Our packaging customers still have people lifting flat carton blanks out of a magazine and feeding them to a packing machine all day. I want a six-axis robot arm that does this next to those people, without a fence, on its own cabinet and with a vacuum gripper. It must carry 20 kg, gripper included, at a reach of 1700 mm. A quarter turn at full load should take no more than 2 s, and it should come back to the same spot within 0.5 mm. Blanks start at 600 x 400 mm and some have cut-outs under the gripper. A blank must not drop when power fails, nor within 5 s of losing air. If someone is pinned, they must be freed without drive power (ISO 10218-1).

The arm's mounting face has to be 850 mm above the floor to suit the line. The cabinet can take 1.8 x 0.8 m of floor, and the whole machine should stay under 280 kg. It stands in a dusty hall and gets wiped down, so the arm needs IP54. Other tools must fit, so use the ISO 9409-1-50-4-M6 flange. Our existing controller gives 48 V at 30 A (60 A for 5 s) and CAN FD, and takes its 230 V through this cabinet's main switch. Air is 6 bar in 8 mm tube. The cabinet also carries a 12-inch touch panel, the teach pendant, a stop button and two signal towers with lamps at least 1.9 m up. People will grab those, so allow 100 N sideways where each tower is mounted.

We'll build 400 a year. It's a premium machine, but cost still counts. We are machine builders with metalworking and assembly of our own. Tooling has to pay back at that volume, and our deburring tumbler doesn't take long sheets, so those edges are broken by hand.

**Design reasoning**

**What hangs on the elbow**

The hardest static case is the arm stretched out level. Twelve cups on a plate, with their fittings, should weigh about 3.1 kg, which leaves 16.9 kg for blanks. Those hang 165 mm beyond the flange. At the elbow they ask 16.9 × 9.81 × 1.02 = 169 N m, almost the same as 20 kg at the flange face (20 × 9.81 × 0.855 = 168 N m). So I size for 20 kg at the flange on top of the gripper. With my estimate of the link masses, that gives about 720 N m at the shoulder and 278 N m at the elbow.

The reach is 845 mm of upper arm, 734 of forearm and 121 of hand, which makes 1700.

I could put the upper arm in the same plane as the forearm. But I want the elbow to fold to 160°, and a 122 mm tube and a forearm of similar width would then run into each other over the first 300 mm. So the upper arm stands 235 mm beside the base axis, and the elbow folds past it. The forearm makes an S of 193 mm sideways. It carries the J5 drive beside the wrist, so that the last three axes still meet in one point and the joint angles can be solved directly.

**Six drives from four sizes**

Each joint is a hollow stack: strain wave gear, frameless motor, brake and encoders, with a crossed roller bearing for the link's tilt. Belts or offset gearboxes would push the cables outside, where they suffer from dust and full turns.

- J2 needs 720 N m. Its size 45 gear bears 810, and the motor gives 0.76 × 6 × 160 = 729. The next gear down bears only 280. J2 holds its load for hours in a closed housing, so its stator is 44 mm long. That keeps the shear in the air gap at 15 kPa; the 28 mm stack of J1 would need about 24.
- J1 carries no weight in its own direction. I estimate 120 kg m² at full stretch, and reaching 100°/s in 0.5 s asks about 420 N m. The same gear with a faster winding gives 587.
- J3 needs 278 N m against the 280 that its size 32 gear bears. That is thin.
- J4 and J5 need roughly 55 to 60 N m with the hand bent square, against 95.
- J6 gives 45 N m, so a full load of blanks may hang 0.27 m off its axis.

Peaks are 1140 N m at J1 and J2, 480 at J3, 200 at J4 and J5, and 105 at J6, all limited by the gears. The brakes hold too: 10 × 160 = 1600 N m at J2 and 4 × 160 = 640 at J3. J1 has no weight to hold, so it has J3's brake, which grips more softly when the power fails. A balancing spring would relieve J2 but do nothing for J3, so I leave it out. The moment ratings of the bearings must be confirmed with their supplier.

To work beside people, the arm must feel contact. Motor current is too coarse: J2's motor puts in 960 N m and 730 come out, and the lost 230 would hide 135 N at the flange. So each joint has a 7075 torque sensor with four slit spokes after its gear. At 1140 N m the webs of the largest see about 11 MPa of shear, which strain gauges read well. A second encoder reads the output itself.

**Links and covers**

At 400 a year, sand casting suits the base, housings and forearm. Patterns are cheap, A356 is light, and little more than seats and holes is machined. Housing walls are 7 mm. The upper arm is straight, so it is a drawn 6061 tube, 122 × 6. Its ends are bored to a 5 mm wall for the housings' spigots, and the screw holes take about a third of that section; 720 N m then gives about 21 MPa. Epoxy fills the play at the spigots, and radial screws hold them.

The caps carry none of the arm's load, so they are moulded in 2.5 mm PC-ABS. Cast rims scatter, so each cap has 1 mm of play, except at its four screw pads, and a gasket formed in place. Rubber bands close the joint gaps, each with its lip on a machined ring.

**Cables inside, air outside**

Power, bus, stop lines and brake release run from drive board to drive board through the joints. They are tied at both ends of each cable tube so that the twist spreads along it. Three 8 mm air hoses make a bundle 17 mm across, and the small joints have a bore of 15. The air therefore goes outside in a conduit with swivelling clamps.

Two stop channels slow the arm, then remove torque and drop the brakes. To free a person, a held button feeds only the logic and brakes from the controller's battery, and one chosen joint is released.

**Holding a blank**

The cups' lips are 38 mm across, so at 0.6 bar they hold 12 × π/4 × 0.038² × 60 000 = 817 N. Less the blanks' weight, and at a friction of 0.5, that is 326 N sideways. A ramped stop of J1 asks about 16.9 × 7.3 = 123 N. All cups lie within 520 × 316 mm, and a flow valve shuts any that meets a cut-out. The vacuum valves are open without power, and a 5 l tank behind a non-return valve covers lost air.

The plate is 4 mm aluminium, laser cut with windows that save about 0.85 kg. At nearly a metre from J3 that is 8 N m, and without the windows the elbow would be over its rating.

**A cabinet that must not tip**

With the arm out sideways, the weight restores 265 × 9.81 × 0.285 = 741 N m about the outer ends of the feet. That is barely more than the 720 at rest, and less than J2's peak of 1140. So the feet are anchored. Four 60 mm square columns carry the arm's 20 mm deck plate down to the floor plate, and 2 mm skins brace them. Skins of 4 mm would add about 50 kg and break the mass limit. Frame and skins are 304 stainless, laser cut or sawn and TIG welded, and need no paint. Edges of long sheets are broken by hand. Welding pulls the deck, so the arm's seat is faced and drilled afterwards.

The tower poles are screwed through the roof into 8 mm rails, since the sheet alone would dent under a push.

**Building and reaching it again**

Each drive is assembled on the bench and goes into its housing whole. The arm is built upward from the base; where a closed link lies between two joints, their leads meet in plugs. Each gap band goes on with its joint. Then come collars and caps. The finished arm is bolted to the cabinet, the gripper and conduit follow, and last the panels and door. The J1 board is changed from inside the cabinet through a 150 mm hatch.

**Against the brief**

- 20 kg at 1700 mm: to be tested. On the estimated masses J3 needs 278 to 279 of its 280 N m and J2 720 of its 729, both closer than the estimate is good for. So the links must be weighed before release, and a joint that is over needs a stronger drive. Loads further beyond the flange must be lighter.
- Quarter turn: met only at full speed, 0.9 + 0.5 = 1.4 s, and the arm may not run that fast before it has scanners. Until then, and later with people close by, it will be slower, and 2 s will most likely be missed. That asks 90 / 1.5 = 60°/s, or 1.8 m/s at the flange, several times what an arm this heavy is usually allowed beside people; the contact test must settle it. May the turn take longer while someone is in reach?
- No fence: missed so far. Every joint senses torque, but contact forces must be measured, and they will limit the speed near people. The controller needs a safety-rated limit at that speed, and this is still open: the safety relay that the wiring counts on reads only the stop buttons, and can't watch the joints' speeds. Does your controller have a safety-rated speed monitor? If not, one must be added, and without it the arm may not run beside people. Nothing yet tells the arm that someone is near, so the limit stays on all the time until the cabinet has safety laser scanners to switch it. The model doesn't have them: their places, mounts and cables must still be worked out, and their fields from the measured stopping distance. This adds cost.
- Repeatability of 0.5 mm: to be tested.
- Blanks from 600 × 400: met for size. Cut-outs are to be tested, as a ramped stop at full load needs seven of the twelve cups.
- Power failure: missed so far. The vacuum stays on, but the brakes grip suddenly. At full J1 speed, and with the gear's losses, a brake like J2's would make the blanks ask up to 123 × 1600 / 0.76 / 420 = 617 N, and the cups hold 326. J3's brake gives J1 640 N m, still above the 420 that stop it in 0.5 s, and the blanks ask up to 123 × 640 / 0.76 / 420 = 247 N. J2 and J3 need their strong brakes to hold the arm, and at speed these can throw blanks off in the same way. So the controller, its 48 V and the 24 V of its stop lines need a buffer, not in the model yet, that lets the drives slow the arm first. Where cut-outs leave fewer cups, the load must drop, and the test must show how far.
- Air failure: about 10 s estimated, to be tested.
- Release without drive power: wired, to be tested against the standard. It counts on a battery in your controller that also feeds the pendant: is there one, or must it be added? Lifting the loaded arm at the flange takes 720 / 1.7 = 424 N plus friction, so an aid for that must be worked out.
- Mounting face: met, 850 mm. Flange pattern: met, four M6 on a 50 mm circle.
- Floor space: met without the scanners, 1625 mm long and about 650 wide with hook and cables. They must fit into the 175 and 150 mm that are left.
- Mass: about 245 kg estimated, within 280.
- IP54: to be tested.
- Tower lamps: met, they start at 2.15 m. Push of 100 N: the pole sees 91 MPa, which it bears, as 304 yields at about 205, but the 2 mm skins that hold the rails are to be tested.
- Supply: 48 V × 30 A is 1440 W, and J1 and J2 can each draw 1350, so they can't both run flat out for long. The controller must cap their sum. The cabinet's devices also need 24 V at 2 A: does it give that, or must a converter be added?
- Main switch (230 V, 10 A), 12-inch touch panel, pendant and stop button: provided.
- Cost: not costed, nor is the payback of the moulds for caps, collars, light rings and bands at 400 a year; both need quotes before release.

One more limit: at the ends of joint travel the conduit bends tightly, and the gripper meets the forearm before J5 has made a full turn. The cell's motions must stay well inside both, so the controller gets narrower joint limits for this gripper. The cell's program must also keep the arm off the tower poles and the cabinet. The joint limits are set on the first machine at slow speed, each with the neighbouring joint in its worst position: 10° before the conduit reaches the smallest bend that its maker allows, and at J5 also 10° before the gripper or its hoses touch the forearm.

design.py (build123d, millimetres) builds the pieces and their assembly, and ends with product, the parts list, where each made piece names the folder of its shop programs. Part 1 of 5:

FILE: design.py
"""Six-axis collaborative arm (20 kg, 1700 mm) with a vacuum gripper, on a stainless pedestal."""

from dataclasses import dataclass, replace
from functools import cache
from math import ceil, cos, pi, radians, sin, tan
from typing import NamedTuple

from build123d import *


# ---------------------------------------------------------------- axes
DECK_Z = 850  # mounting face over the floor
SHOULDER_Z, UPPER_ARM, FOREARM, HAND = 344.3, 845, 734, 121
WRIST_OFFSET = 9.9  # of J4 beside J1
TUBE_OFFSET = 235  # of the upper arm beside J1
FOREARM_SWING = 193  # of the forearm's end beside J4
BASE_HEIGHT = 222  # the six joint gaps: J1 over the mounting face,
J2_GAP, J3_GAP = 134, 137  # J2 and J3 beside J1,
J4_GAP, J5_GAP, J6_GAP = 88, 111, 68  # J4 ahead of J3, J5 beside J4, J6 ahead of J5
POSE = (3.5, 30.5, 100, 0, 49.5, 9.5)  # from the arm straight up
TRAVEL = (360, 125, 160, 360, 360, 360)  # each way; within it, the cell's program must keep the arm off the poles, the pedestal and its own gripper
SPEED = (100, 80, 100, 180, 180, 180)  # degrees a second
GAP = 1  # between two links

# ---------------------------------------------------------------- fits and screws
SLIP, PILOT, SLEEVE, BALL_PLAY = 0.06, 0.02, 0.12, 0.02  # play on diameter: in turned seats; of ground parts; in milled seats; of ball bearings
BALL_PRESS, WAVE_PRESS = 0.01, 0.03  # what a ground shaft is over a ball bearing's bore (k5), and over a wave generator's H6 bore (r5)
KEY_D, KEY_L, KEY_DEPTH, KEY_PLAY, KEY_CORNER = 6, 12, 7, 0.03, 2.5  # a radial dowel in an open slot clocks each link
LEAD_IN = 0.5
PITCH = {2.5: 0.45, 3: 0.5, 4: 0.7, 5: 0.8, 6: 1, 8: 1.25, 10: 1.5, 12: 1.75, 16: 2}
CLEAR = {2.5: 2.9, 3: 3.4, 4: 4.5, 5: 5.5, 6: 6.6, 8: 9, 10: 11, 12: 13.5, 16: 17.5}  # ISO 273
HEAD = {2.5: 4.5, 3: 5.5, 4: 7, 5: 8.5, 6: 10, 8: 13, 12: 18}  # ISO 4762
SPOT = {3: 6, 4: 8, 5: 9.5, 6: 11, 8: 14}  # counterbores
KEY = {2.5: 2, 3: 2.5, 4: 3, 5: 4, 6: 5, 8: 6, 12: 10}
LENGTHS = (5, 6, 8, 10, 12, 16, 20, 25, 30, 35, 40, 45, 50)
SUNK = 0.4  # countersunk heads under a round face


# ---------------------------------------------------------------- joint modules
@dataclass(frozen=True)
class Rear:
    """What neighbouring joint sizes share: shaft ends, ball bearings, brake, encoders and drive board."""

    name: str
    tube_d: float  # journals of the cable tube
    tube_bore: float
    tube_bearing: tuple  # name, outside diameter
    nose_bore: float  # of the wave generator, for the tube's seal
    shaft_bore: float
    hub_d: float  # seats of wave generator, brake and encoder
    bearing: str
    bearing_bore: float
    bearing_race: float  # outside of the inner ring
    bearing_d: float
    seal_d: float
    end_turns: float
    brake_d: float
    brake_w: float
    brake_circle: float
    track_d: tuple  # middle of the output's and of the motor's encoder track
    post_circle: float
    post_h: float
    board_d: float
    board_flat: float  # the harness passes the board here

    tube_waist = property(lambda r: r.tube_d + 1)


LARGE = Rear("large", 25, 22, ("6705", 32), 34, 27, 33, "6807", 35, 38.8, 47, 42, 6, 84, 19, 75, (37, 57.5), 94, 38, 108, 44)
SMALL = Rear("small", 17, 15, ("6703", 23), 24, 19, 23, "6805", 25, 28.8, 37, 32, 5, 52, 14, 45, (27, 48.5), 64, 33, 74, 29)
BALL_W, SEAL_W, SPRING_W, WEB = 7, 4, 1, 1.5
# The front ball bearing takes the wave generator's thrust either way: each of its rings stands between a shoulder and a retaining ring.
RETAINER_T, RETAINER_W, GROOVE_W, GROOVE_DEPTH, GROOVE_LAND = 0.8, 2.2, 0.85, 0.6, 2.5  # the land: of the carrier behind the bearing, with its groove
SEAL_LIP, SEAL_GRIP = 0.3, 0.1  # how far a shaft seal presses on shaft and bore
RING_PILOT, SKIRT = 2, 3  # the circular spline centres in the output bearing by a spigot so long and wide; the wall that carries its teeth
HOLD_SCREW = (3, 12)  # two of these keep a drive together outside its housing
PLATE_T, PLATE_PILOT = 10, 2
FLAT = 0.6  # depth of the driving flats on the rotor shaft
TRACK_W, READ_GAP, READER_H = 7.5, 3.5, 3.1  # width of an encoder's two tracks, their distance from the board, and the height of the reader on it
POLE_PAIRS = (32, 64)  # on the master track of the output's and of the motor's ring; the nonius track has one less
TRACK_HUB, TUBE_BALL_W = 5, 4  # length of an encoder ring's seat; width of the tube's bearing
TUBE_BALL_Z = -TRACK_HUB - TUBE_BALL_W  # from the tracks: the tube's bearing,
SHAFT_END_Z = TUBE_BALL_Z - 1  # and the rotor shaft's end
BRAKE_HUB_L, BRAKE_TEETH, DISC_Z, DISC_T, DISC_AIR = 8, 12, 2, 2, 0.2
SINK_X, SINK_W, SINK_PAD, SINK_SCREW_AT, SINK_GRIP = (-53, -28), 75, 0.5, 24, 23  # the heat bridge under the power stage of a large board
SINK_SLOT, SINK_SLOT_DEPTHS = 10, (5, 3)  # for a screw head under it, and for the motor socket's pins on top
BOARD_T = 1.6
MOTOR_LEAD_AT, BRAKE_LEAD_AT, NOTCH_W, NOTCH_DEPTH = 158, 255, 12, 11
POST_AT = 45  # the first of four board posts
AMP_D, AMP_BORE, AMP_CIRCLE, AMP_POST, AMP_AT = 58, 21, 44, 3, 22.5
AMP_STUD = 10  # of the posts that hold it: it passes board and spacer, and goes 1.8 diameters into the sensor
AMP_PLUG, AMP_PADS = (0, 18), ((24.5, 38), (24.5, -66), (24.5, -142), (24.5, 138))  # its socket (x, y), and each gauge's solder pads (radius, angle)
GAUGE_NETS = ("P1", "P2", "N1", "N2")  # spoke by spoke: opposite gauges are the two halves of one bridge
DOWEL_D, DOWEL_L, DOWEL_SLOT = 4, 10, 6  # the torque sensor centres on its pilot, so its dowel stands in a radial slot
EFFICIENCY = 0.76  # of a strain wave gear


@dataclass(frozen=True)
class Size:
    """One joint size. z runs from the joint gap into the housing. Screw circles are (diameter, thread, count)."""

    gear: int
    ratio: int
    rear: Rear
    motor: tuple  # watts, rated and peak N m
    limits: tuple  # N m that the gear bears, without end and at peaks
    brake_torque: float
    bearing_d: float  # crossed roller bearing
    bearing_w: float
    race_d: float
    bearing_bore: float
    flange_t: float
    flange_screws: tuple
    seat_bore: float  # of the housing, behind the flange
    spline_d: float  # circular spline
    spline_w: float
    spline_t: float  # its flange, which is a part of flange_t
    cup_d: float  # flexspline
    cup_l: float
    boss_d: float
    boss_t: float
    cup_screws: tuple
    wave_w: float
    stator_d: float
    stator_bore: float
    stack: float
    rotor_bore: float
    motor_d: float  # outside of the carrier
    plate_m: float
    sensor_d: float  # torque sensor
    sensor_t: float
    rim_bore: float
    hub_d: float
    spoke_w: float
    slit_w: float
    hub_screws: tuple
    rim_screws: tuple  # thread, count
    band_d: float
    root_r: float = 0  # a fillet from the hub to the spokes, where a sensor bears the tilt of a whole arm
    winding: str = ""

    ring_front = 2
    ring_back = property(lambda s: s.ring_front + s.bearing_w)
    seat_z = property(lambda s: s.ring_back + s.flange_t)
    carrier_z = property(lambda s: s.ring_back + s.spline_t)
    cup_z = property(lambda s: s.ring_back - 1)
    gear_z = property(lambda s: s.cup_z + s.cup_l)
    ball_z = property(lambda s: s.gear_z + 1 + SEAL_W + WEB)
    stack_z = property(lambda s: s.ball_z + BALL_W + GROOVE_LAND + 0.5 + s.rear.end_turns)
    plate_z = property(lambda s: s.stack_z + s.stack + s.rear.end_turns + 2)
    carrier_end = property(lambda s: s.plate_z + PLATE_PILOT)
    brake_z = property(lambda s: s.plate_z + PLATE_T)
    board_z = property(lambda s: s.brake_z + s.rear.post_h)
    track_z = property(lambda s: s.board_z - READ_GAP)
    plate_circle = property(lambda s: (s.stator_d + s.motor_d) / 2)
    hub_face = property(lambda s: -s.sensor_t + 2)
    rim_z = property(lambda s: -(s.sensor_t + GAP) / 2)


SIZE_45 = Size(45, 160, LARGE, (1350, 6, 14), (810, 1140), 10,
               bearing_d=190, bearing_w=24, race_d=146, bearing_bore=36, flange_t=8, flange_screws=(176, 6, 12), seat_bore=164,
               spline_d=155, spline_w=19, spline_t=3, cup_d=118, cup_l=45, boss_d=76, boss_t=8, cup_screws=(56, 12, 8), wave_w=16,
               stator_d=115, stator_bore=76, stack=28, rotor_bore=60, motor_d=135, plate_m=4,
               sensor_d=190, sensor_t=18, rim_bore=166, hub_d=124, spoke_w=30, slit_w=6, hub_screws=(106, 8, 8), rim_screws=(6, 20), band_d=208, root_r=1.8)
SIZE_32 = Size(32, 160, LARGE, (750, 2.6, 8), (280, 480), 4,
               bearing_d=148, bearing_w=20, race_d=108, bearing_bore=30, flange_t=6, flange_screws=(134, 5, 8), seat_bore=120,
               spline_d=110, spline_w=14, spline_t=2.5, cup_d=84, cup_l=35, boss_d=56, boss_t=6, cup_screws=(42, 8, 8), wave_w=12,
               stator_d=85, stator_bore=54, stack=26, rotor_bore=42, motor_d=103, plate_m=4,
               sensor_d=146, sensor_t=16, rim_bore=126, hub_d=92, spoke_w=20, slit_w=5, hub_screws=(78, 6, 8), rim_screws=(5, 12), band_d=162)
SIZE_25 = Size(25, 100, SMALL, (400, 1.25, 3.8), (140, 200), 1.5,
               bearing_d=120, bearing_w=16, race_d=82, bearing_bore=22, flange_t=5, flange_screws=(108, 4, 8), seat_bore=94,
               spline_d=85, spline_w=10, spline_t=2, cup_d=64, cup_l=28, boss_d=44, boss_t=5, cup_screws=(33, 6, 8), wave_w=9,
               stator_d=68, stator_bore=44, stack=22, rotor_bore=34, motor_d=84, plate_m=3,
               sensor_d=118, sensor_t=14, rim_bore=100, hub_d=72, spoke_w=20, slit_w=4, hub_screws=(59, 5, 8), rim_screws=(4, 20), band_d=132, root_r=1.8)
SIZE_20 = Size(20, 100, SMALL, (200, 0.6, 1.8), (64, 105), 1,
               bearing_d=94, bearing_w=14, race_d=66, bearing_bore=20, flange_t=4.5, flange_screws=(86, 3, 8), seat_bore=78,
               spline_d=70, spline_w=8, spline_t=1.5, cup_d=52, cup_l=24, boss_d=37, boss_t=4, cup_screws=(28, 5, 8), wave_w=8,
               stator_d=54, stator_bore=38, stack=14, rotor_bore=30, motor_d=70, plate_m=3,
               sensor_d=88, sensor_t=11, rim_bore=72, hub_d=55, spoke_w=10, slit_w=3, hub_screws=(44, 4, 8), rim_screws=(4, 8), band_d=102)
FAST_45 = replace(SIZE_45, motor=(1350, 4.83, 11.3), brake_torque=SIZE_32.brake_torque, winding=" fast")  # J1 turns faster than J2, so its motor has fewer turns
LONG_45 = replace(SIZE_45, stack=44)  # J2 holds the arm out for hours in a shut housing: its 6 N m ask 15 kPa of this air gap
SIZES = (FAST_45, LONG_45, SIZE_32, SIZE_25, SIZE_25, SIZE_20)
# A gap band is stretched over its seat on the link. Its skirt bridges the gap, and ends in a lip that runs round a machined land of the housing
BAND_T, BAND_GRIP = 1.5, 0.6  # the seat under the skin; the stretch, on the radius
BAND_SKIRT, BAND_WEB, BAND_LIP = 4, 1, 0.5  # the skirt's length past the housing's face, its wall, and how far the land bends it out once the band is fitted
LAND_DEPTH, LAND_L = 2, 5.5  # the land under the skin, and its length
BEAD_W, BEAD_H = 1.5, 0.5  # a bead inside a band's rear edge stays tight on the seat when the rubber is warm
FLANGE_BAND_W = 3  # the band of J6 sits on the tool flange, over the light ring, with its bead in a groove
BAR_T, BAR_W, BAR_BOW = 2, 5, 6.5  # tie bars: the harness passes on the axis, beside the bow
BRACKET_BOW, TONGUE_Y, TONGUE_H = 10, 3, 13  # the brackets over the drive boards
BAR_POST = 15  # over the drive board
OUTPUT_POST = (80, 15, 15, 50, 15, 6)  # over each amplifier: the longer the post, the less the twist

# ---------------------------------------------------------------- housings
WALL, CAP_WALL, CAP_PLAY, LIP = 7, 2.5, 1, 10  # the play takes the scatter of a sand casting
PAD_W, PAD_PLAY = 10, 0.2  # the cap is screwed to four pads on the lip, and bends between them to suit
CAST_DRAFT, CAP_DRAFT, CAST_FILLET = 1.2, 0.7, 3
SEAM = 1.3  # between cap and housing; a gasket that is formed in place fills it
CAP_SCREWS = (70, 132, 228, 290)


@dataclass(frozen=True)
class Housing:
    """A barrel along z from the joint gap, with a neck along x and a cap on a slanted seam."""

    radius: float
    taper: tuple  # where the barrel turns in: z, and the radius of that turn
    tip: tuple  # radius, z, radius of the edge
    seam: tuple  # z on the axis, slope there in degrees, radius of its bow
    neck_z: float
    neck: tuple  # rows of x, radius
    blend: float
    module: Size = None  # the drive that it holds
    socket: Size = None  # the torque sensor that its neck takes,
    spigot: tuple = None  # or its spigot: diameter, bore, length, thread, count
    key_at: float = 90  # the dowel's angle on that spigot

    neck_x = property(lambda h: h.neck[-1][0])


TUBE_D, TUBE_WALL = 122, 6
SOCKET_LEDGE, SEAT_RING = (4, 6), 3.2  # behind a sensor: width and length; behind a drive: length in screw diameters
TUBE_SPIGOT, FOREARM_SPIGOT = (112, 88, 36, 6, 12), (70, 50, 28, 5, 8)
SPIGOT_KEY_Z = 7  # from the neck
SHOULDER = Housing(104, None, None, (120, 49, 430), SHOULDER_Z - BASE_HEIGHT, ((0, 86), (45, 95), (100, 102), (J2_GAP - GAP, 104)), 8, socket=SIZE_45)
J2_HOUSING = Housing(104, (215, 130), (58, 277, 60), (160, 24, 3000), TUBE_OFFSET - J2_GAP, ((0, 99), (50, 96), (104, 89), (141, 82)), 5, SIZE_45,
                     spigot=TUBE_SPIGOT)
J3_HOUSING = Housing(81, (170, 110), (40, 230, 50), (146, 25, 3000), TUBE_OFFSET - J3_GAP, ((0, 74), (40, 76), (70, 77), (96, 77)), 5, SIZE_32,
                     spigot=TUBE_SPIGOT, key_at=270)
ELBOW = Housing(66, (128, 250), (38, 202, 28), (133, 30, 1500), J4_GAP, ((0, 50), (32, 62), (70, 74), (104, 80), (J3_GAP - WRIST_OFFSET - GAP, 81)), 5,
                SIZE_25, SIZE_32)
J5_HOUSING = Housing(68, (150, 90), (36, 199, 45), (127, 27, 3000), FOREARM_SWING - J5_GAP, ((0, 63), (35, 63), (66, 61), (90, 57)), 5, SIZE_25,
                     spigot=FOREARM_SPIGOT)
WRIST = Housing(52, (125, 280), (33, 190, 20), (103, 34, 1500), J6_GAP, ((0, 39), (24, 48), (55, 59), (88, 65), (J5_GAP - GAP, 66)), 5, SIZE_20, SIZE_25)
# The shoulder leans away from the upper arm: front and back of each round section, as (x, z).
SHOULDER_ROWS = (((-104, 0), (104, 0)), ((-103, 55), (103, 60)), ((-101, 110), (101, 130)), ((-98, 160), (94, 190)), ((-95, 197), (73, 243)),
                 ((-92, 214), (42, 273)))
SHOULDER_SLANT = (1, 1, 1, 1.02, 1.08, 1.2)  # a wall's width in each section
HALO_BORE, HALO_H = 108, 9  # the light ring on its top
LID_FLAT = 0.4  # on the rim of its lid, as room for the stub of the gate
TUBE_COLLAR = (78, 65, TUBE_D / 2, 45)  # radius at the housing and at the end, radius of the link, length
WRIST_COLLAR = (57, 46, 42.1, 42)
COLLAR_WALL, COLLAR_SCREW_Z, COLLAR_WELL, COLLAR_SEAM = 2.4, 10, 6.5, 0.3
# The forearm: z from J3, y of the middle, half widths in x and y.
FOREARM_ROWS = ((J4_GAP + GAP, 0, 66, 66), (112, 0, 65, 65), (160, 1, 61, 62), (225, 13, 55, 56), (295, 44, 51, 52), (360, 91, 48, 50),
                (430, 139, 45, 47), (500, 175, 43, 44), (560, 190, 42, 42), (600, FOREARM_SWING, 42, 42), (622, FOREARM_SWING, 42, 42),
                (FOREARM - J5_HOUSING.neck_x, FOREARM_SWING, 42, 42))
FOREARM_WALL, FOREARM_THROAT = 5, (64, 44)  # the throat's bore and length

# ---------------------------------------------------------------- base and tool flange
FOOT_R, FOOT_H, FLARE_H, WAIST_R = 126, 17, 108, 106
BASE_BOLTS = (228, 12, 4)
POCKET_X, POCKET_FOOT_W, POCKET_TOP_W, POCKET_TOP, POCKET_CORNER = 101, 52, 20, 98, 6.5
SOCKET_H, SOCKET_X, SOCKET_SPOT, SOCKET_THREAD = 38, 110, 54, (25, 1.5)  # the spot face takes a 36 socket wrench, 50 across
BASE_BORE, HATCH_D, HATCH_RIM = 190, 150, 12  # the board of J1 is changed through this hatch, from inside the pedestal
COVER_D, COVER_T, COVER_CIRCLE, COVER_DISH = 170, 3, 160, 12  # dished for the plugs of J1
BASE_PIN, BASE_PIN_CIRCLE, BASE_PIN_DEPTH = (8, 20), 232, 11
BASE_SLOT_L = 9  # one dowel stands in a hole of the foot, the other in a slot that points at it
FLANGE_D, FLANGE_ROOM, FLANGE_FLOOR = 96, 70, 15
FLANGE_L = HAND - J6_GAP
ISO_RIM, ISO_RECESS, ISO_CIRCLE, ISO_PIN, ISO_STEP, ISO_DEPTH = 63, 31.5, 50, 6, 4, 6  # ISO 9409-1-50-4-M6
GLOW_L, GLOW_D, GLOW_BORE = 16, 100, 92  # the flange's light ring; the length includes the gap band and the flange's ledge
STRIP_W, STRIP_T, STRIP_FLOOR, STRIP_LEAD_D, STRIP_LEAD_AT = 8, 1.5, 1.5, 3, 135  # the lamp strip behind it
TOOL_SOCKET_Z, TOOL_SOCKET_X, TOOL_SOCKET_FLAT = -27, 46, 18  # each socket stands on a flat so high, which takes an 11 socket wrench
TOOL_BOARD_D, TOOL_BOARD_CIRCLE, TOOL_BOARD_POST = 66, 56, 3
TOOL_PLUGS, STRIP_PLUG = ((-10, -19), (18, -5), (-18, 5)), (-17, 20)
LAMP_BOARD_D, LAMP_BOARD_BORE, LAMP_BOARD_CIRCLE, LAMP_POST = 126, 70, 84, 14
LAMP_CIRCLE, LAMP_PLUG = 118, (-43, 0)

# ---------------------------------------------------------------- pedestal
SHEET, BEND_R = 2, 2
CABINET_W, CABINET_LEFT, CABINET_RIGHT = 500, -840, 745
DECK_SKIM, DECK_FACE = 1, 280  # the seat of the arm is spot-faced so deep and wide after welding
TOP_Z = DECK_Z + DECK_SKIM + SHEET
CREST_LEFT, CREST_RIGHT, SLOPE_LEFT, SLOPE_RIGHT, LEDGE_Z = -495, 295, 30, 45, 600
EAVES_Z = TOP_Z - (CREST_LEFT - CABINET_LEFT) * tan(radians(SLOPE_LEFT))
FLOOR_Z, FLOOR_T = 60, 8
SILL_Z = FLOOR_Z + FLOOR_T
DECK_L, DECK_T, DECK_OPENING = 320, 20, 300
DECK_HATCH = COVER_D + 6
POST, POST_WALL, POST_X, POST_Y, POST_VENT = 60, 3, 115, 190, 8  # the purge gas passes each column by a hole at either end
FEET_X, FEET_Y = (-760, 665), 195
PANELS = {"Long panel": (-450, 75, 130, 700, 3), "Short panel": (162, 670, 130, 560, 3)}  # x0, x1, z0, z1, screws in a row
PANEL_EDGE, PANEL_LAP = 13, 28
FOAM_W, PANEL_FOAM, DOOR_FOAM = 10, (3, 2), (6, 4)  # seals: width; thickness, free and squeezed
SIGN = (198, 747, 204, 126, 10)  # middle x and z, length, height, stand-off
ENTRY_Z, ENTRY_OPENING, ENTRY_PITCH = 798, 38, 52
ISOLATOR_AT, SERVICE_AT = (-613, 694), (-748, 648)
DOOR_DEPTH, DOOR_GAP, DOOR_RIM = 28, 4, 45
DOOR_SWING = 207  # then its edge meets the front wall
HINGE_D, HINGE_L, HINGE_PLAY, HINGE_INSET = 12, 80, 0.5, 86  # the play from the wall; from the door's ends to the middle of a hinge
HINGE_PIN = (7, 26)
LOCK_X, LOCK_M, LOCK_FLATS, LOCK_HEAD, LOCK_BORES, LOCK_SQUARE = -177, 22, 20, (28, 4), (18, 12), 8  # the quarter-turn lock
CAM_L, CAM_W, CAM_T, CAM_BEVEL, CAM_LUG = 45, 20, 4, (9, 2.5), (7.5, 30, 3)  # the lug that stops it: inner radius, degrees, height
DRAINS, DRAIN_D = ((-800, 0), (700, 0)), 8
AIR_X, AIR_Y, AIR_HOLE = (-268, -226, -184), -7, 14.5
PANEL_HOLE = 22.5  # IEC 60947-5-1 buttons
# On the left slope: distance down from the crest, and y.
STOP_AT, BUTTONS_AT, SCREEN_AT, SCREEN_SIZE, POLE_AT = (85, -140), ((339, -200), (322, 195)), (222, 0), (220, 300), (240, 213)
GUARD_W, GUARD_H, GUARD_TAPER, GUARD_WALL, GUARD_FLOOR, GUARD_SCALLOP = 52, 44, 4, 2, 20, (34, 20)  # the scallops' width and depth
STOP_KNOB_D, STOP_KNOB_Z = 38, 27
POLE_D, POLE_WALL, POLE_LEG, POLE_BEND, POLE_TOP = 25, 4, 38, 50, 1840
POLE_FLANGE, POLE_FLANGE_T, POLE_CIRCLE, POLE_FOOT_T, POLE_FOOT_CIRCLE = 66, 3, 52, 6, 46
RAIL_SPAN, RAIL_W, RAIL_T, RAIL_OPENING = (4, 397), 92, 8, 32  # under the slope, to carry a hand's push on a pole
TOWER_CABLE_HOLE, TOWER_SOCKET_Z, BLOCK_COLLAR = 12, 80, 10
PENDANT_SIZE, PENDANT_AT, PENDANT_TILT = (218, 264, 42), (-548, 850), 38
TRAY_L, TRAY_CHEEK, TRAY_LIP, GUSSET_Y, GUSSET_X = 135, (24, 44), 30, 60, (-485, -396)
TRAY_HOOK = 14  # holds the pendant down when its screen is pressed
HOLDER_X, HOLDER_W, HOLDER_SCREWS = (-490, -378), 164, (-410, 0, 40, 144)  # screws: middle and pitches
PENDANT_SOCKET = (175, 20)  # in its far side
PENDANT_RECESS, PENDANT_STOP_AT, PENDANT_STOP_D = ((158, 13), (190, 21), 9, 3), (186, -98), 32  # the recess in its near side: ends, width, depth
HOOK_AT, HOOK_W, HOOK_LEGS = (-420, 760), 30, (50, 70, 35)  # for the pendant's cable, outside the rear wall: back, reach, lip
COIL_D, COIL_TURNS, COIL_PITCH, PENDANT_GLAND_AT = 300, 4, 12, (-570, 330)
GLAND_M, GLAND_NECK, GLAND_H, GRIPPED_D = 16, 15, 24, 7  # the glands of the pendant's and of the mains cables
MAINS_X, MAINS_Y, CLIP_Z, CLIP_REACH = (-633, -593), -225, 500, 14  # each mains cable rises from its gland to a clip on the front wall
TANK_AT, TANK_D, TANK_L, TANK_LUGS = (-330, -120), 160, 300, 330  # on the floor
VALVES_AT, VALVES_SIZE, VALVES_LUGS, VALVES_PITCH = (-260, 480), (130, 90, 60), 150, 42  # inside the rear wall
EARTH_STUDS, STUD_FOOT = ((-660, 590), (-566, 590)), 3  # inside the front wall
OUTLET_AT, OUTLET_D = (-600, 0), 100  # the low-voltage cables and the air leave through the floor here
# Each cable there: diameter, and its place as radius and angle.
OUTLETS = {"Robot cable": (12, 36, 0), "Valves": (5, 38, 36), "Air feed": (8, 38, 72), "Tower 2": (5, 38, 108), "Push button 2": (5, 38, 144),
           "Push button 1": (5, 38, 180), "Service port": (6, 38, 216), "Stop button": (6, 38, 324), "Pendant": (GRIPPED_D, 14, 0),
           "Touch panel": (8, 14, 120), "Tower 1": (5, 14, 240)}

# ---------------------------------------------------------------- gripper and conduit
ADAPTER_W, ADAPTER_DEPTH, ADAPTER_L = 124, 100, 130  # a box: head plate, two cheeks and a shield in front
ADAPTER_TOP, ADAPTER_PILOT = 8, 4  # the head plate, and its pilot for ISO 9409-1-50-4-M6
CHEEK_T, CHEEK_WINDOW, CHEEK_WINDOW_Z = 8, 48, -52
CHEEK_POCKET, CHEEK_SCREWS_Y = (70, 90, 5, 8), (-36, 0, 36)  # the pocket inside it spares J3: width, height, depth, corner
SHIELD_T, SHIELD_SCREWS_Z = 2, (-30, -108)
GRIPPER_L, GRIPPER_W, GRIPPER_T, GRIPPER_CORNER = 600, 350, 4, 90
# The plate is a rim, two long ribs and webs between them; one half is the other one turned.
GRIPPER_RIM, WINDOW_CORNER, RIB_Y, RIB_W, WEB_W = 30, 8, 66, (52, 24), 24  # a rib's width in the middle and at its ends
OUTER_WEBS = ((-226, WEB_W), (-160, 52), (-55, WEB_W), (90, WEB_W))  # from rib to rim: x and width
BUMPER_D, BUMPER_TIES = 38, (-180, -114, 10, 163)
# The twelve cups hold 820 N at 0.6 bar. With a friction of 0.5 that is over twice what a full load of blanks asks in a ramped stop from full speed of J1,
# and a third more than it asks when the power fails there and the brake of J1 falls in.
CUP_ROW = ((-226, -138, 20), (-205, -RIB_Y, 25), (-112, -RIB_Y, -35), (80, -RIB_Y, 60), (150, -15, 15), (240, -5, 0))  # x, y and the turn of the fitting
CUP_D, CUP_DROP = 40, 35  # heights from here on are from the plate's top
STEM_TOP, STEM_COLLAR, STEM_NECK, STEM_END = 26, -8, -14, -16
VALVE_D, VALVE_Z, HOSE_Z, FITTING_D, FITTING_L = 13, (18, 52), 68, 14, 20
FORK_AT, FORK_POST, FORK_RISE = (-55, -122, -42), 50, 40  # the Y union that feeds the front row: x, y and turn; its standoff; the slope of its branch
EJECTOR_AT, EJECTOR_SIZE, EJECTOR_PITCH = (-160, -114), (52, 28, 58), 32
BRACKET_X, BRACKET_TOP, BRACKET_W, BRACKET_T, BRACKET_LEG, BRACKET_FLAP = 15, -6, 56, 3, 36, 60
# The bracket's flap leans the gland outward, so that the conduit passes under the wrist's neck when J6 turns
FLAP_Y, FLAP_TURN, FLAP_SLOPE, GLAND_ON_FLAP = -105, -40, 50, 33
CONDUIT_D, CONDUIT_BORE, HOSE_D = 28.5, 21, 8
STRAP_W, STRAP_T, STRAP_REACH = 18, 3, 42  # reach: from the link's skin to the middle of the conduit
SADDLE_W, SADDLE_T, EYE_T, EYE_LATCH = 56, 7, 6, (8, 10, 12)  # the saddle under each stand-off, and the latch that shuts its eye
GLAND_THREAD, GLAND_BODY = 32, (41, 34)
GLAND_LATCH = (14, 5, 2, 20, 195)  # the button that frees the conduit: diameter, stand-off, depth, height, angle
# Clamps: distance from J2 or J3, angle round the link, and how the eye is set: its swivel, and its tilt away from the link.
TUBE_STRAPS = {"Lower tube strap": (222, 175, 35, -10), "Upper tube strap": (612, 165, 60, -20)}
FOREARM_STRAPS = {"Forearm strap": (320, 160, -55, 30), "Wrist strap": (578, 140, -5, 10)}


# ================================================================ sketches and holes
DOWN = (Align.CENTER, Align.CENTER, Align.MAX)
UP = (Align.CENTER, Align.CENTER, Align.MIN)
FAR = 600


def chamfered(points):
    """The corners of a closed outline; a third number on a corner is its chamfer."""
    out = []
    for before, here, after in zip([points[-1], *points], points, [*points[1:], points[0]]):
        corner = Vector(here[:2])
        ends = [corner + (Vector(p[:2]) - corner).normalized() * here[2] for p in (before, after)] if len(here) > 2 else [corner]
        out += [(p.X, p.Y) for p in ends]
    return out


def beside(points, distance):
    """The corners of an open outline, moved so far to its left."""
    corners = [Vector(p) for p in points]
    normals = [(b - a).normalized().rotate(Axis.Z, 90) for a, b in zip(corners, corners[1:])]
    return [p + (m + n) * (distance / (1 + m.dot(n))) for p, m, n in zip(corners, [normals[0], *normals], [*normals, normals[-1]])]


def section(points, plane=Plane.XZ):
    """A half section of (radius, z) corners, to revolve."""
    with BuildSketch(plane) as sketch:
        Polygon(*chamfered(points), align=None)
    return sketch.sketch


def ring(bore, d, z0, z1, edge=0):
    """Corners of a plain ring."""
    return [(r, z, edge) if edge and r else (r, z) for r, z in ((bore / 2, z0), (d / 2, z0), (d / 2, z1), (bore / 2, z1))]


def polar(r, angle, z=0):
    return Vector(r * cos(radians(angle)), r * sin(radians(angle)), z)


def circle(d, count, z, way=1, start=0):
    """Places on a screw circle; their z points out of the face, along +z or -z."""
    return [Pos(polar(d / 2, start + 360 * k / count, z)) * Rot(0 if way > 0 else 180, 0, 0) for k in range(count)]


def radial(d, count, z, start=None):
    """Places round a cylinder; their z points outward."""
    start = 180 / count if start is None else start
    return [Rot(0, 0, start + 360 * k / count) * Pos(d / 2, 0, z) * Rot(0, 90, 0) for k in range(count)]


def rim_places(s, d, z):
    """The screws round a torque sensor, in four groups between its spokes."""
    n = s.rim_screws[1] // 4
    return [p for k in range(n) for p in radial(d, 4, z, 15 + 60 * k / (n - 1))]


def frame(origin, x, z):
    return Plane(origin, x_dir=x, z_dir=z).location


class Holes(NamedTuple):
    """A pattern of like holes. Threads are drawn at their major diameter."""

    places: list
    d: float
    depth: float
    thread: float = 0  # tapped length
    spot: tuple = None  # counterbore: diameter, depth
    sink: float = 0  # countersink diameter
    reamed: bool = False
    through: bool = True
    pitch: float = 0

    core = property(lambda h: round((h.d - h.pitch) * 20) / 20 if h.thread else h.d)


def screw_length(m, grip, hold=1.5):
    """The shortest stock screw that passes the grip and holds by so many diameters."""
    return next(n for n in LENGTHS if n >= grip + hold * m)


def tapped(places, m, engaged):
    thread = ceil(engaged + 2 * PITCH[m])
    return Holes(places, m, thread + ceil(2.5 * PITCH[m]), thread, through=False, pitch=PITCH[m])


def tapped_through(places, m, depth, pitch=0):
    return Holes(places, m, depth, depth, pitch=pitch or PITCH[m])


def clearance(places, m, depth, spot=0):
    return Holes(places, CLEAR[m], depth, spot=(SPOT[m], spot) if spot else None)


def countersunk(places, m, depth):
    return Holes(places, CLEAR[m], depth, sink=round(2.24 * m + 2 * SUNK, 1))


def dowelled(places, depth, d=DOWEL_D):
    return Holes(places, d, depth, reamed=True, through=False)


def drill(*patterns):
    """Cuts hole patterns in the part that is being built."""
    for h in patterns:
        r, over = h.d / 2, 1
        if h.spot:
            wall = [(h.spot[0] / 2, over), (h.spot[0] / 2, -h.spot[1]), (r, -h.spot[1])]
        elif h.sink:
            wall = [(h.sink / 2 + over, over), (r, r - h.sink / 2)]
        else:
            wall = [(r, over)]
        if h.thread and not h.through:
            wall += [(r, -h.thread), (h.core / 2, -h.thread), (h.core / 2, -h.depth)]
        else:
            wall += [(r, -h.depth - h.through * 0.3)]
        tool = Solid.revolve(section([(0, over), *wall, (0, wall[-1][1])]).face(), 360, Axis.Z)
        with Locations(*h.places):
            add(tool, mode=Mode.SUBTRACT)


def threads(*patterns):
    """The tapped holes of a bought part."""
    return [{"male": False, "d": h.d, "pitch": h.pitch, "from": p.position, "to": (p * Pos(0, 0, -h.thread)).position} for h in patterns if h.thread
            for p in h.places]


def male(d, z0, z1, pitch=0):
    return [{"male": True, "d": d, "pitch": pitch or PITCH[d], "from": [0, 0, z0], "to": [0, 0, z1]}]


# ================================================================ the arm's outer bodies
@cache
def barrel(h, inset=0):
    """The barrel with its cap, or the room so far under its skin."""
    with BuildPart() as part:
        if h.tip:
            (turn_z, turn_r), (tip_r, tip_z, edge_r) = h.taper, h.tip
            side = beside([(h.radius, 0), (h.radius - turn_z * tan(radians(CAP_DRAFT)), turn_z), (tip_r, tip_z), (0, tip_z)], inset)
            with BuildSketch(Plane.YZ) as outline:
                Polygon((0, 0), (side[0].X, 0), *side[1:], align=None)
                for corner, r in ((side[1], turn_r), (side[2], edge_r)):
                    fillet(outline.vertices().sort_by_distance(corner)[0], r - inset)
            revolve(axis=Axis.Z)
        else:
            for k, (front, back) in enumerate(SHOULDER_ROWS):
                with BuildSketch(Plane(shoulder_plane(k).location * Rot(0, 0, 90))):
                    Circle((Vector(back) - Vector(front)).length / 2 - inset * SHOULDER_SLANT[k])
            loft()
    return part.part


def shoulder_plane(row):
    front, back = (Vector(x, 0, z) for x, z in SHOULDER_ROWS[row])
    return Plane((front + back) / 2, x_dir=back - front, z_dir=(back - front).cross(Vector(0, 1, 0)))


HALO = shoulder_plane(-1).location
HALO_D = round((Vector(SHOULDER_ROWS[-1][1]) - Vector(SHOULDER_ROWS[-1][0])).length)


def neck_end(h):
    """The neck's end face, with z pointing out of it."""
    return frame((h.neck_x, 0, h.neck_z), (0, 0, 1), (1, 0, 0))


def neck(h, inset=0):
    rows = [(x, r - inset) for x, r in h.neck]
    with BuildPart() as part:
        with BuildSketch(Plane((0, 0, h.neck_z), x_dir=(1, 0, 0), z_dir=(0, 1, 0))):
            with BuildLine():
                Spline(*rows)
                Polyline(rows[-1], (h.neck_x, 0), (0, 0), rows[0])
            make_face()
        revolve(axis=Axis((0, 0, h.neck_z), (1, 0, 0)))
    return part.part


def seam_centre(h):
    z, slope, bow = h.seam
    return Vector(-bow * sin(radians(slope)), 0, z + bow * cos(radians(slope)))


def over_seam(h, rise=0):
    """All that lies on the cap's side of the bowed seam, which falls away from the casting's parting by its draft."""
    (_, slope, bow), centre, half = h.seam, seam_centre(h), 150
    with BuildPart() as part:
        for y in (-half, 0, half):
            reach = bow - rise + abs(y) * tan(radians(CAST_DRAFT))
            arc = [Vector(centre.X, centre.Z) + polar(reach, slope - 90 + k * 14000 / bow) for k in (-1, -0.5, 0, 0.5, 1)]
            with BuildSketch(Plane.XZ.offset(y)):
                with BuildLine():
                    Spline(*arc, tangents=[polar(1, slope + k * 14000 / bow) for k in (-1, 1)])
                    Polyline(arc[-1], (arc[-1].X, FAR), (arc[0].X, FAR), arc[0])
                make_face()
        loft(ruled=True)
    return part.part


@cache
def housing_skin(h):
    """Barrel and neck up to the seam, with the lip that the cap slips over."""
    with BuildPart() as pads:
        with Locations(*[(p.position.X, 0, 0) for p in cap_screw_places(h)[:2]]):
            Box(PAD_W, FAR, FAR, align=UP)
        add(barrel(h, CAP_WALL + PAD_PLAY), mode=Mode.INTERSECT)
    with BuildPart() as lip:
        add(barrel(h, CAP_WALL + CAP_PLAY))
        add(pads.part)
        add(over_seam(h, LIP), mode=Mode.SUBTRACT)
        add(over_seam(h, -2), mode=Mode.INTERSECT)
    with BuildPart() as part:
        add(barrel(h))
        add(neck(h))
        if h.blend:
            fillet([e for e in new_edges(barrel(h), neck(h), combined=part.part) if e.geom_type == GeomType.BSPLINE], h.blend)
        add(over_seam(h), mode=Mode.SUBTRACT)
        add(lip.part)
    return part.part


@cache
def forearm_body(inset=0):
    """The S-shaped forearm, or the room so far under its skin."""
    with BuildPart() as part:
        for z, y, half_x, half_y in FOREARM_ROWS:
            with BuildSketch(Plane.XY.offset(z)), Locations((0, y)):
                Ellipse(half_y - inset, half_x - inset, rotation=90)
        loft()
    return part.part


def base_profile(stock=0):
    """The flared column, in J1's frame: z runs down from the joint gap."""
    with BuildSketch(Plane.XZ) as sketch:
        with BuildLine():
            top, waist, foot = (SIZE_45.band_d / 2, -stock), (WAIST_R, BASE_HEIGHT - FLARE_H), (FOOT_R - 1, BASE_HEIGHT - FOOT_H)
            column = Line(top, waist)
            TangentArc(waist, foot, tangent=column % 1)
            Polyline(foot, (FOOT_R + stock / FOOT_H, BASE_HEIGHT + stock), (0, BASE_HEIGHT + stock), (0, -stock), top)
        make_face()
    return sketch.sketch


# ================================================================ castings
def seat_end(s):
    """Where the ring that carries a drive ends in its housing."""
    return s.seat_z + round(SEAT_RING * s.flange_screws[1] + 3)


def flange_screw(s):
    """Counterbore depth, grip and length of the screws that hold a drive."""
    m = s.flange_screws[1]
    grip = s.bearing_w - m - 0.5 + s.flange_t
    return m + 0.5, grip, screw_length(m, grip)


def seat_pin(s, z):
    d, _, count = s.flange_screws
    return circle(d, 1, z, -1, 180 / count)


def seat_holes(s):
    d, m, count = s.flange_screws
    _, grip, length = flange_screw(s)
    return [tapped(circle(d, count, s.seat_z, -1), m, length - grip), dowelled(seat_pin(s, s.seat_z), DOWEL_L - 4)]


def seat_outline(s):
    """The machined seat of a drive."""
    return [(0, -1), (s.bearing_d / 2 + LEAD_IN + 1, -1), (s.bearing_d / 2, LEAD_IN), (s.bearing_d / 2, s.seat_z), (s.seat_bore / 2, s.seat_z),
            (s.seat_bore / 2, seat_end(s) + 1), (0, seat_end(s) + 1)]


def land_d(s):
    return s.band_d - 2 * LAND_DEPTH


def land_outline(s):
    """What is cut from a housing's mouth for the lip of the gap band."""
    r = land_d(s) / 2
    return [(r - LEAD_IN - 1, -1), (r + 20, -1), (r + 20, LAND_L), (r, LAND_L), (r, LEAD_IN)]


def socket_outlines(s):
    """What is cut from a link's end (z = 0, pointing out) for a torque sensor and for the gap band."""
    r, depth, band = s.sensor_d / 2, s.sensor_t - GAP, s.band_d / 2 - BAND_T
    return ([(0, 1), (r + LEAD_IN + 1, 1), (r, -LEAD_IN), (r, -depth), (0, -depth)], [(band, 1), (band + 20, 1), (band + 20, -depth), (band, -depth)])


def socket_holes(s, end):
    band = s.band_d - 2 * BAND_T
    return countersunk([end * p for p in rim_places(s, band, s.rim_z + GAP)], s.rim_screws[0], (band - s.sensor_d) / 2 + 0.5)


def key_slot_depth(z):
    return z + KEY_D / 2 + 0.5


def key_slot(end, bore, d, z, corner=0):
    """An open slot through a wall, on the x side of a link's end, for a dowel that lies z inside it."""
    with BuildPart() as slot:
        with Locations(((bore + d) / 4, 0, 0)):
            Box((d - bore) / 2 + 2, KEY_D + KEY_PLAY, 2 * key_slot_depth(z))
        if corner:
            fillet(slot.edges().filter_by(Axis.X), corner)
    return end * slot.part


def key_hole(place):
    return dowelled([place], KEY_DEPTH, KEY_D)


def cut_socket(s, end):
    for outline in socket_outlines(s):
        add(end * Solid.revolve(section(outline).face(), 360, Axis.Z), mode=Mode.SUBTRACT)
    drill(socket_holes(s, end))
    add(key_slot(end, s.sensor_d, s.band_d - 2 * BAND_T, -s.rim_z - GAP), mode=Mode.SUBTRACT)


def spigot_outline(h):
    d, bore, length, _, _ = h.spigot
    return [(bore / 2, -1), ((d - SLEEVE) / 2, -1), ((d - SLEEVE) / 2, length, 1), (bore / 2, length)]


def spigot_holes(h):
    d, bore, length, m, count = h.spigot
    return tapped_through([neck_end(h) * p for p in radial(d, count, length / 2)], m, (d - bore) / 2 + 0.5)


def spigot_key(h):
    return key_hole(neck_end(h) * radial(h.spigot[0] - SLEEVE, 1, SPIGOT_KEY_Z, h.key_at)[0])


@cache
def cap_screw_places(h):
    """On the cap's skin, half a lip above the seam; z points out of it."""
    places = []
    for angle in CAP_SCREWS:
        z = h.seam[0]
        for _ in range(5):
            point, normal = max(barrel(h).find_intersection_points(Axis((0, 0, z), polar(1, angle))), key=lambda hit: hit[0].dot(polar(1, angle)))
            reach = h.seam[2] - LIP / 2 + abs(point.Y) * tan(radians(CAST_DRAFT))
            z = seam_centre(h).Z - (reach**2 - (point.X - seam_centre(h).X) ** 2) ** 0.5
        places.append(Plane(point, z_dir=normal).location)
    return places


def lip_holes(h):
    return tapped_through([p * Pos(0, 0, -CAP_WALL) for p in cap_screw_places(h)], 3, WALL - CAP_WALL + 1.5)


FOOT_SOCKET = frame((0, 0, GAP), (-1, 0, 0), (0, 0, -1))  # the shoulder's, on J1


@cache
def housing_room(h):
    """The cored hollow of barrel and neck."""
    floor = seat_end(h.module) if h.module else SIZE_45.sensor_t + SOCKET_LEDGE[1]
    if h.socket:
        wall, bore = h.socket.sensor_t - GAP + SOCKET_LEDGE[1], h.socket.sensor_d - 2 * SOCKET_LEDGE[0]
    else:
        wall, bore = WALL + 5, h.spigot[1]
    with BuildPart() as side:
        add(neck(h, WALL))
        split(bisect_by=Plane.YZ.offset(h.neck_x - wall), keep=Keep.BOTTOM)
        if h.spigot:
            fillet(side.faces().sort_by(Axis.X)[-1].edges(), CAST_FILLET)
        with BuildSketch(Plane(neck_end(h)).offset(-wall - 1)):
            Circle(bore / 2)
        extrude(amount=wall + 50)
        with Locations((0, 0, floor + 1)):
            Cylinder(h.radius if h.socket or h.neck_x - wall > h.radius + 10 else FAR, floor + 1, align=DOWN, mode=Mode.SUBTRACT)
        split(bisect_by=Plane.YZ.offset(h.radius / 4), keep=Keep.TOP)
    with BuildPart() as part:
        add(barrel(h, WALL))
        split(bisect_by=Plane.XY.offset(floor), keep=Keep.TOP)
        fillet(part.faces().sort_by(Axis.Z)[0].edges(), CAST_FILLET)
        add(side.part)
    return part.part


def make_housing(h):
    """Cast housing of a joint: the drive sits in the barrel, the next link on the neck."""
    with BuildPart() as part:
        add(housing_skin(h))
        if h.spigot:
            add(neck_end(h) * Solid.revolve(section([(0, -1), *spigot_outline(h)[1:3], (0, h.spigot[2])]).face(), 360, Axis.Z))
        add(housing_room(h), mode=Mode.SUBTRACT)
        if h.module:
            revolve(section(seat_outline(h.module)), Axis.Z, mode=Mode.SUBTRACT)
            revolve(section(land_outline(h.module)), Axis.Z, mode=Mode.SUBTRACT)
            drill(*seat_holes(h.module))
        else:
            split(bisect_by=Plane.XY.offset(GAP), keep=Keep.TOP)
            Cylinder(SIZE_45.sensor_d / 2 - SOCKET_LEDGE[0], SIZE_45.sensor_t + SOCKET_LEDGE[1] + 1, align=UP, mode=Mode.SUBTRACT)
            cut_socket(SIZE_45, FOOT_SOCKET)
        if h.socket:
            cut_socket(h.socket, neck_end(h))
        else:
            drill(spigot_holes(h), spigot_key(h))
        drill(lip_holes(h))
    return part.part


FOREARM_ROOT = frame((0, 0, FOREARM_ROWS[0][0]), (0, 1, 0), (0, 0, -1))
FOREARM_END = Pos(0, FOREARM_SWING, FOREARM_ROWS[-1][0])


def sleeve_holes(end, d, spigot, wall):
    """In a tube's end (z = 0, pointing out): the screws into the spigot, and those of the two collar halves."""
    _, _, length, m, count = spigot
    return [countersunk([end * p for p in radial(d, count, -length / 2)], m, wall + 0.5),
            tapped_through([end * p for p in radial(d, 2, -COLLAR_SCREW_Z, 90)], 3, wall + 0.5)]


def sleeve_outline(spigot):
    r, depth = spigot[0] / 2, spigot[2] + 2
    return [(0, 1), (r + LEAD_IN + 1, 1), (r, -LEAD_IN), (r, -depth), (0, -depth)]


def forearm_sleeve_holes():
    d = 2 * FOREARM_ROWS[-1][2]
    return sleeve_holes(FOREARM_END, d, FOREARM_SPIGOT, (d - FOREARM_SPIGOT[0]) / 2)

@cache
def forearm_room():
    root, throat = SIZE_25.sensor_t - GAP + SOCKET_LEDGE[1], FOREARM_THROAT
    with BuildPart() as part:
        add(forearm_body(FOREARM_WALL))
        split(bisect_by=Plane(FOREARM_ROOT).offset(-root), keep=Keep.BOTTOM)
        split(bisect_by=Plane(FOREARM_END).offset(-throat[1]), keep=Keep.BOTTOM)
        for end, bore, depth in ((FOREARM_ROOT, SIZE_25.sensor_d - 2 * SOCKET_LEDGE[0], root), (FOREARM_END, *throat)):
            with BuildSketch(Plane(end).offset(-depth - 1)):
                Circle(bore / 2)
            extrude(amount=depth + 10)
    return part.part


def make_forearm():
    with BuildPart() as part:
        add(forearm_body())
        add(forearm_room(), mode=Mode.SUBTRACT)
        cut_socket(SIZE_25, FOREARM_ROOT)
        add(FOREARM_END * Solid.revolve(section(sleeve_outline(FOREARM_SPIGOT)).face(), 360, Axis.Z), mode=Mode.SUBTRACT)
        drill(*forearm_sleeve_holes())
        add(key_slot(FOREARM_END, FOREARM_SPIGOT[0], 2 * FOREARM_ROWS[-1][2], SPIGOT_KEY_Z), mode=Mode.SUBTRACT)
    return part.part


BASE_SOCKET = frame((SOCKET_X, 0, BASE_HEIGHT - SOCKET_H), (0, 1, 0), (1, 0, 0))
COVER_Z = BASE_HEIGHT - COVER_T - 0.5


def base_pocket():
    """A bolt pocket, on its back wall: y runs down the column."""
    floor, top = BASE_HEIGHT - FOOT_H, BASE_HEIGHT - POCKET_TOP
    with BuildSketch(Plane.YZ.offset(POCKET_X)) as sketch:
        Polygon((-POCKET_FOOT_W / 2, floor), (-POCKET_TOP_W / 2, top), (POCKET_TOP_W / 2, top), (POCKET_FOOT_W / 2, floor), align=None)
        fillet(sketch.vertices().group_by(Axis.Y)[0], POCKET_TOP_W / 2)
        fillet(sketch.vertices().group_by(Axis.Y)[-1], POCKET_CORNER)
    return sketch.sketch


def foot_holes():
    d, m, count = BASE_BOLTS
    return [clearance(circle(d, count, BASE_HEIGHT, 1, 45), m, FOOT_H), dowelled(circle(BASE_PIN_CIRCLE, 1, BASE_HEIGHT, 1, 90), BASE_PIN_DEPTH,
            BASE_PIN[0]), tapped_through(circle(COVER_CIRCLE, 4, COVER_Z), 3, HATCH_RIM - COVER_T + 2)]


def foot_slot():
    with BuildSketch() as sketch, PolarLocations(BASE_PIN_CIRCLE / 2, 1, 270):
        SlotOverall(BASE_SLOT_L, BASE_PIN[0] + KEY_PLAY)
    return Pos(0, 0, BASE_HEIGHT) * sketch.face()


def base_socket_hole():
    return tapped_through([BASE_SOCKET], SOCKET_THREAD[0], SOCKET_X - BASE_BORE / 2 + 1, SOCKET_THREAD[1])


def base_hollow():
    """Corners of the cored hollow, from the drive's seat to the hatch."""
    rim = BASE_HEIGHT - HATCH_RIM
    return [(BASE_BORE / 2, seat_end(SIZE_45), CAST_FILLET), (BASE_BORE / 2, rim - 6, CAST_FILLET), (HATCH_D / 2, rim), (HATCH_D / 2, BASE_HEIGHT)]


def make_base():
    with BuildPart() as part:
        revolve(base_profile(), Axis.Z)
        for k in range(BASE_BOLTS[2]):
            extrude(Rot(0, 0, 45 + 90 * k) * base_pocket(), FOOT_R, dir=polar(1, 45 + 90 * k), mode=Mode.SUBTRACT)
        revolve(section(seat_outline(SIZE_45)), Axis.Z, mode=Mode.SUBTRACT)
        revolve(section(land_outline(SIZE_45)), Axis.Z, mode=Mode.SUBTRACT)
        revolve(section([(0, seat_end(SIZE_45)), *base_hollow(), (0, BASE_HEIGHT)]), Axis.Z, mode=Mode.SUBTRACT)
        revolve(section(ring(0, COVER_D + 1, COVER_Z, BASE_HEIGHT)), Axis.Z, mode=Mode.SUBTRACT)
        with BuildSketch(Plane(BASE_SOCKET)):
            Circle(SOCKET_SPOT / 2)
        extrude(amount=FOOT_R, mode=Mode.SUBTRACT)
        extrude(foot_slot(), -BASE_PIN_DEPTH, mode=Mode.SUBTRACT)
        drill(*seat_holes(SIZE_45), *foot_holes(), base_socket_hole())
    return part.part


def base_cover_holes():
    return Holes(circle(COVER_CIRCLE, 4, COVER_T), CLEAR[3], COVER_T, sink=6.8)


def base_cover_outline():
    r, top = HATCH_D / 2 - 2, COVER_T + COVER_DISH
    return [(0, COVER_DISH), (r - COVER_T, COVER_DISH), (r - COVER_T, 0, 1), (COVER_D / 2, 0), (COVER_D / 2, COVER_T), (r, COVER_T), (r, top, 1), (0, top)]


def make_base_cover():
    with BuildPart() as part:
        revolve(section(base_cover_outline()), Axis.Z)
        drill(base_cover_holes())
    return part.part


# ================================================================ tube, covers and tool flange
TUBE_L = UPPER_ARM - J2_HOUSING.neck_x - J3_HOUSING.neck_x


def upper_tube_outline():
    r, seat, depth = TUBE_D / 2, TUBE_SPIGOT[0] / 2, TUBE_SPIGOT[2] + 2
    return [(seat, 0, LEAD_IN), (r, 0), (r, TUBE_L), (seat, TUBE_L, LEAD_IN), (seat, TUBE_L - depth), (r - TUBE_WALL, TUBE_L - depth), (r - TUBE_WALL, depth),
            (seat, depth)]


TUBE_ENDS = (Rot(180, 0, 0), Pos(0, 0, TUBE_L))


def upper_tube_holes():
    return [h for end in TUBE_ENDS for h in sleeve_holes(end, TUBE_D, TUBE_SPIGOT, (TUBE_D - TUBE_SPIGOT[0]) / 2)]


def make_upper_tube():
    with BuildPart() as part:
        revolve(section(upper_tube_outline()), Axis.Z)
        drill(*upper_tube_holes())
        add([key_slot(end, TUBE_SPIGOT[0], TUBE_D, SPIGOT_KEY_Z, KEY_CORNER) for end in TUBE_ENDS], mode=Mode.SUBTRACT)
    return part.part


def cap_holes(h):
    return clearance(cap_screw_places(h), 3, CAP_WALL + 0.5)


def cap_shell(h):
    with BuildPart() as part:
        add(barrel(h))
        add(over_seam(h, SEAM), mode=Mode.INTERSECT)
        add(barrel(h, CAP_WALL), mode=Mode.SUBTRACT)
    return part.part


def make_cap(h):
    with BuildPart() as part:
        add(cap_shell(h))
        drill(cap_holes(h))
    return part.part


def make_cap_gasket(h):
    with BuildPart() as part:
        add(barrel(h, 0.3))
        add(over_seam(h), mode=Mode.INTERSECT)
        add(over_seam(h, SEAM), mode=Mode.SUBTRACT)
        add(barrel(h, CAP_WALL), mode=Mode.SUBTRACT)
    return part.part


def collar_body(c, inset=0):
    """Half a collar, solid: z runs along the link from the housing, y to its crown."""
    root, end, _, length = c
    with BuildPart() as part:
        with BuildSketch(Plane.XZ):
            with BuildLine():
                arc = ThreePointArc((root - inset, 0), ((root + end) / 2 + 2 - inset, length / 2), (end - inset, length))
                Polyline(arc @ 1, (0, length), (0, 0), arc @ 0)
            make_face()
        revolve(axis=Axis.Z, revolution_arc=180)
    return part.part


def collar_boss(c):
    return frame((0, c[2] - COLLAR_SEAM / 2, COLLAR_SCREW_Z), (1, 0, 0), (0, 1, 0))


def collar_well(c):
    """The screw's well and hole, which the cavity forms."""
    r, deep = COLLAR_WELL / 2, c[0] - c[2]
    outline = [(0, -1), (CLEAR[3] / 2, -1), (CLEAR[3] / 2, 2), (r, 2), (r + deep * tan(radians(1)), 2 + deep), (0, 2 + deep)]
    return collar_boss(c) * Solid.revolve(section(outline).face(), 360, Axis.Z)


def make_collar(c):
    """One of two halves that hide a tube's screws."""
    root, end, link, length = c
    with BuildPart() as boss:
        with Locations(collar_boss(c)):
            Cone(COLLAR_WELL / 2 + 1.5, COLLAR_WELL / 2 + 2, root - link, align=UP)
        add(collar_body(c, COLLAR_WALL / 2), mode=Mode.INTERSECT)
    with BuildPart() as part:
        add(collar_body(c))
        add(collar_body(c, COLLAR_WALL), mode=Mode.SUBTRACT)
        add(boss.part)
        add(collar_well(c), mode=Mode.SUBTRACT)
        with BuildSketch(Plane.YZ):
            Polygon((0, 0), (root, root * tan(radians(CAP_DRAFT))), (root, length - root * tan(radians(CAP_DRAFT))), (0, length), align=None)
        extrude(amount=root, both=True, mode=Mode.INTERSECT)
    return part.part


def band_seat(s):
    """Diameter of what a gap band grips, and how far it reaches from the gap."""
    return (GLOW_BORE, GAP + FLANGE_BAND_W) if s is SIZE_20 else (s.band_d - 2 * BAND_T, s.sensor_t)


def band_outline(s):
    """As moulded: fitting moves all of it out by the stretch, so the lip lies that much further in."""
    (seat, reach), r = band_seat(s), s.band_d / 2
    bore, lip = seat / 2 - BAND_GRIP, land_d(s) / 2 - BAND_GRIP - BAND_LIP
    foot = [(bore, BEAD_W - reach), (bore - BEAD_H, BEAD_W - reach), (bore - BEAD_H, -reach)]
    return [*foot, (r, -reach), (r, BAND_SKIRT, 0.4), (lip, BAND_SKIRT), (lip, BAND_SKIRT - 0.4), (r - BAND_WEB, BAND_SKIRT - 2), (r - BAND_WEB, -GAP),
            (bore, -GAP)]


def make_band(s):
    """Rubber band that closes a joint gap and hides the link's screws."""
    with BuildPart() as part:
        revolve(section(band_outline(s)), Axis.Z)
    return part.part


def halo_outline():
    r, top = HALO_D / 2, HALO_BORE / 2
    return [(r, 0), (r - 0.1, 1.5), (top, HALO_H), (top - 0.1, HALO_H - 2), (top - 3, HALO_H - 2), (top - 3, HALO_H - 4), (top, HALO_H - 4), (r - 5.5, -0.5),
            (r - 5.3, -3), (r - 3.4, -3), (r - 3.3, 0)]


def make_halo():
    """Frosted light ring on the shoulder."""
    with BuildPart() as part:
        revolve(section(halo_outline()), Axis.Z)
    return part.part


LAMP_Z = HALO_H - 2 - LAMP_POST  # top of the lamp board


def make_halo_lid():
    with BuildPart() as part:
        revolve(section([(0, HALO_H - 2), (HALO_BORE / 2 - 0.25, HALO_H - 2), (HALO_BORE / 2 - 0.3, HALO_H + 0.3), (0, HALO_H + 0.3)]), Axis.Z)
        with BuildSketch(Plane.XY.offset(HALO_H - 2)), Locations((HALO_BORE / 2 - 0.25, 0)):
            Rectangle(2 * LID_FLAT, HALO_BORE / 4)
        extrude(amount=3, taper=-1.5, mode=Mode.SUBTRACT)
        with Locations(*circle(LAMP_BOARD_CIRCLE, 3, LAMP_Z)):
            Cone(2.9, 3.1, LAMP_POST, align=UP)
            Cone(1.2, 1.1, LAMP_POST, align=UP, mode=Mode.SUBTRACT)
    return part.part


GLOW_Z = -GAP - GLOW_L
STRIP_Z = GLOW_Z + STRIP_FLOOR
STRIP_LEAD = radial(GLOW_BORE, 1, STRIP_Z + STRIP_LEAD_D / 2 + 0.3, STRIP_LEAD_AT)[0]


def glow_outline():
    top, recess, collar = -GAP - FLANGE_BAND_W, GLOW_BORE / 2 + STRIP_T + 0.3, STRIP_Z + STRIP_W + 1
    return [(recess, STRIP_Z, 0.3), (GLOW_D / 2, STRIP_Z), (GLOW_D / 2, top), (GLOW_BORE / 2, top), (GLOW_BORE / 2, collar, 0.3), (recess, collar)]


def make_glow_ring():
    """Frosted light ring: it slides down over the lamp strip onto the flange's ledge, and its collar centres it above the strip."""
    with BuildPart() as part:
        revolve(section(glow_outline()), Axis.Z)
    return part.part


FLANGE_FACE, FLANGE_STEP, FLANGE_INSIDE = -FLANGE_L, -FLANGE_L + ISO_STEP, -FLANGE_L + FLANGE_FLOOR
FLANGE_CIRCLE = (SIZE_20.sensor_d + SIZE_20.rim_bore) / 2
TOOL_SOCKETS = radial(2 * TOOL_SOCKET_X, 2, TOOL_SOCKET_Z, 0)
BEAD_GROOVE = (GLOW_BORE - 2 * BEAD_H, -GAP - FLANGE_BAND_W, -GAP - FLANGE_BAND_W + BEAD_W)  # diameter of its floor, from, to
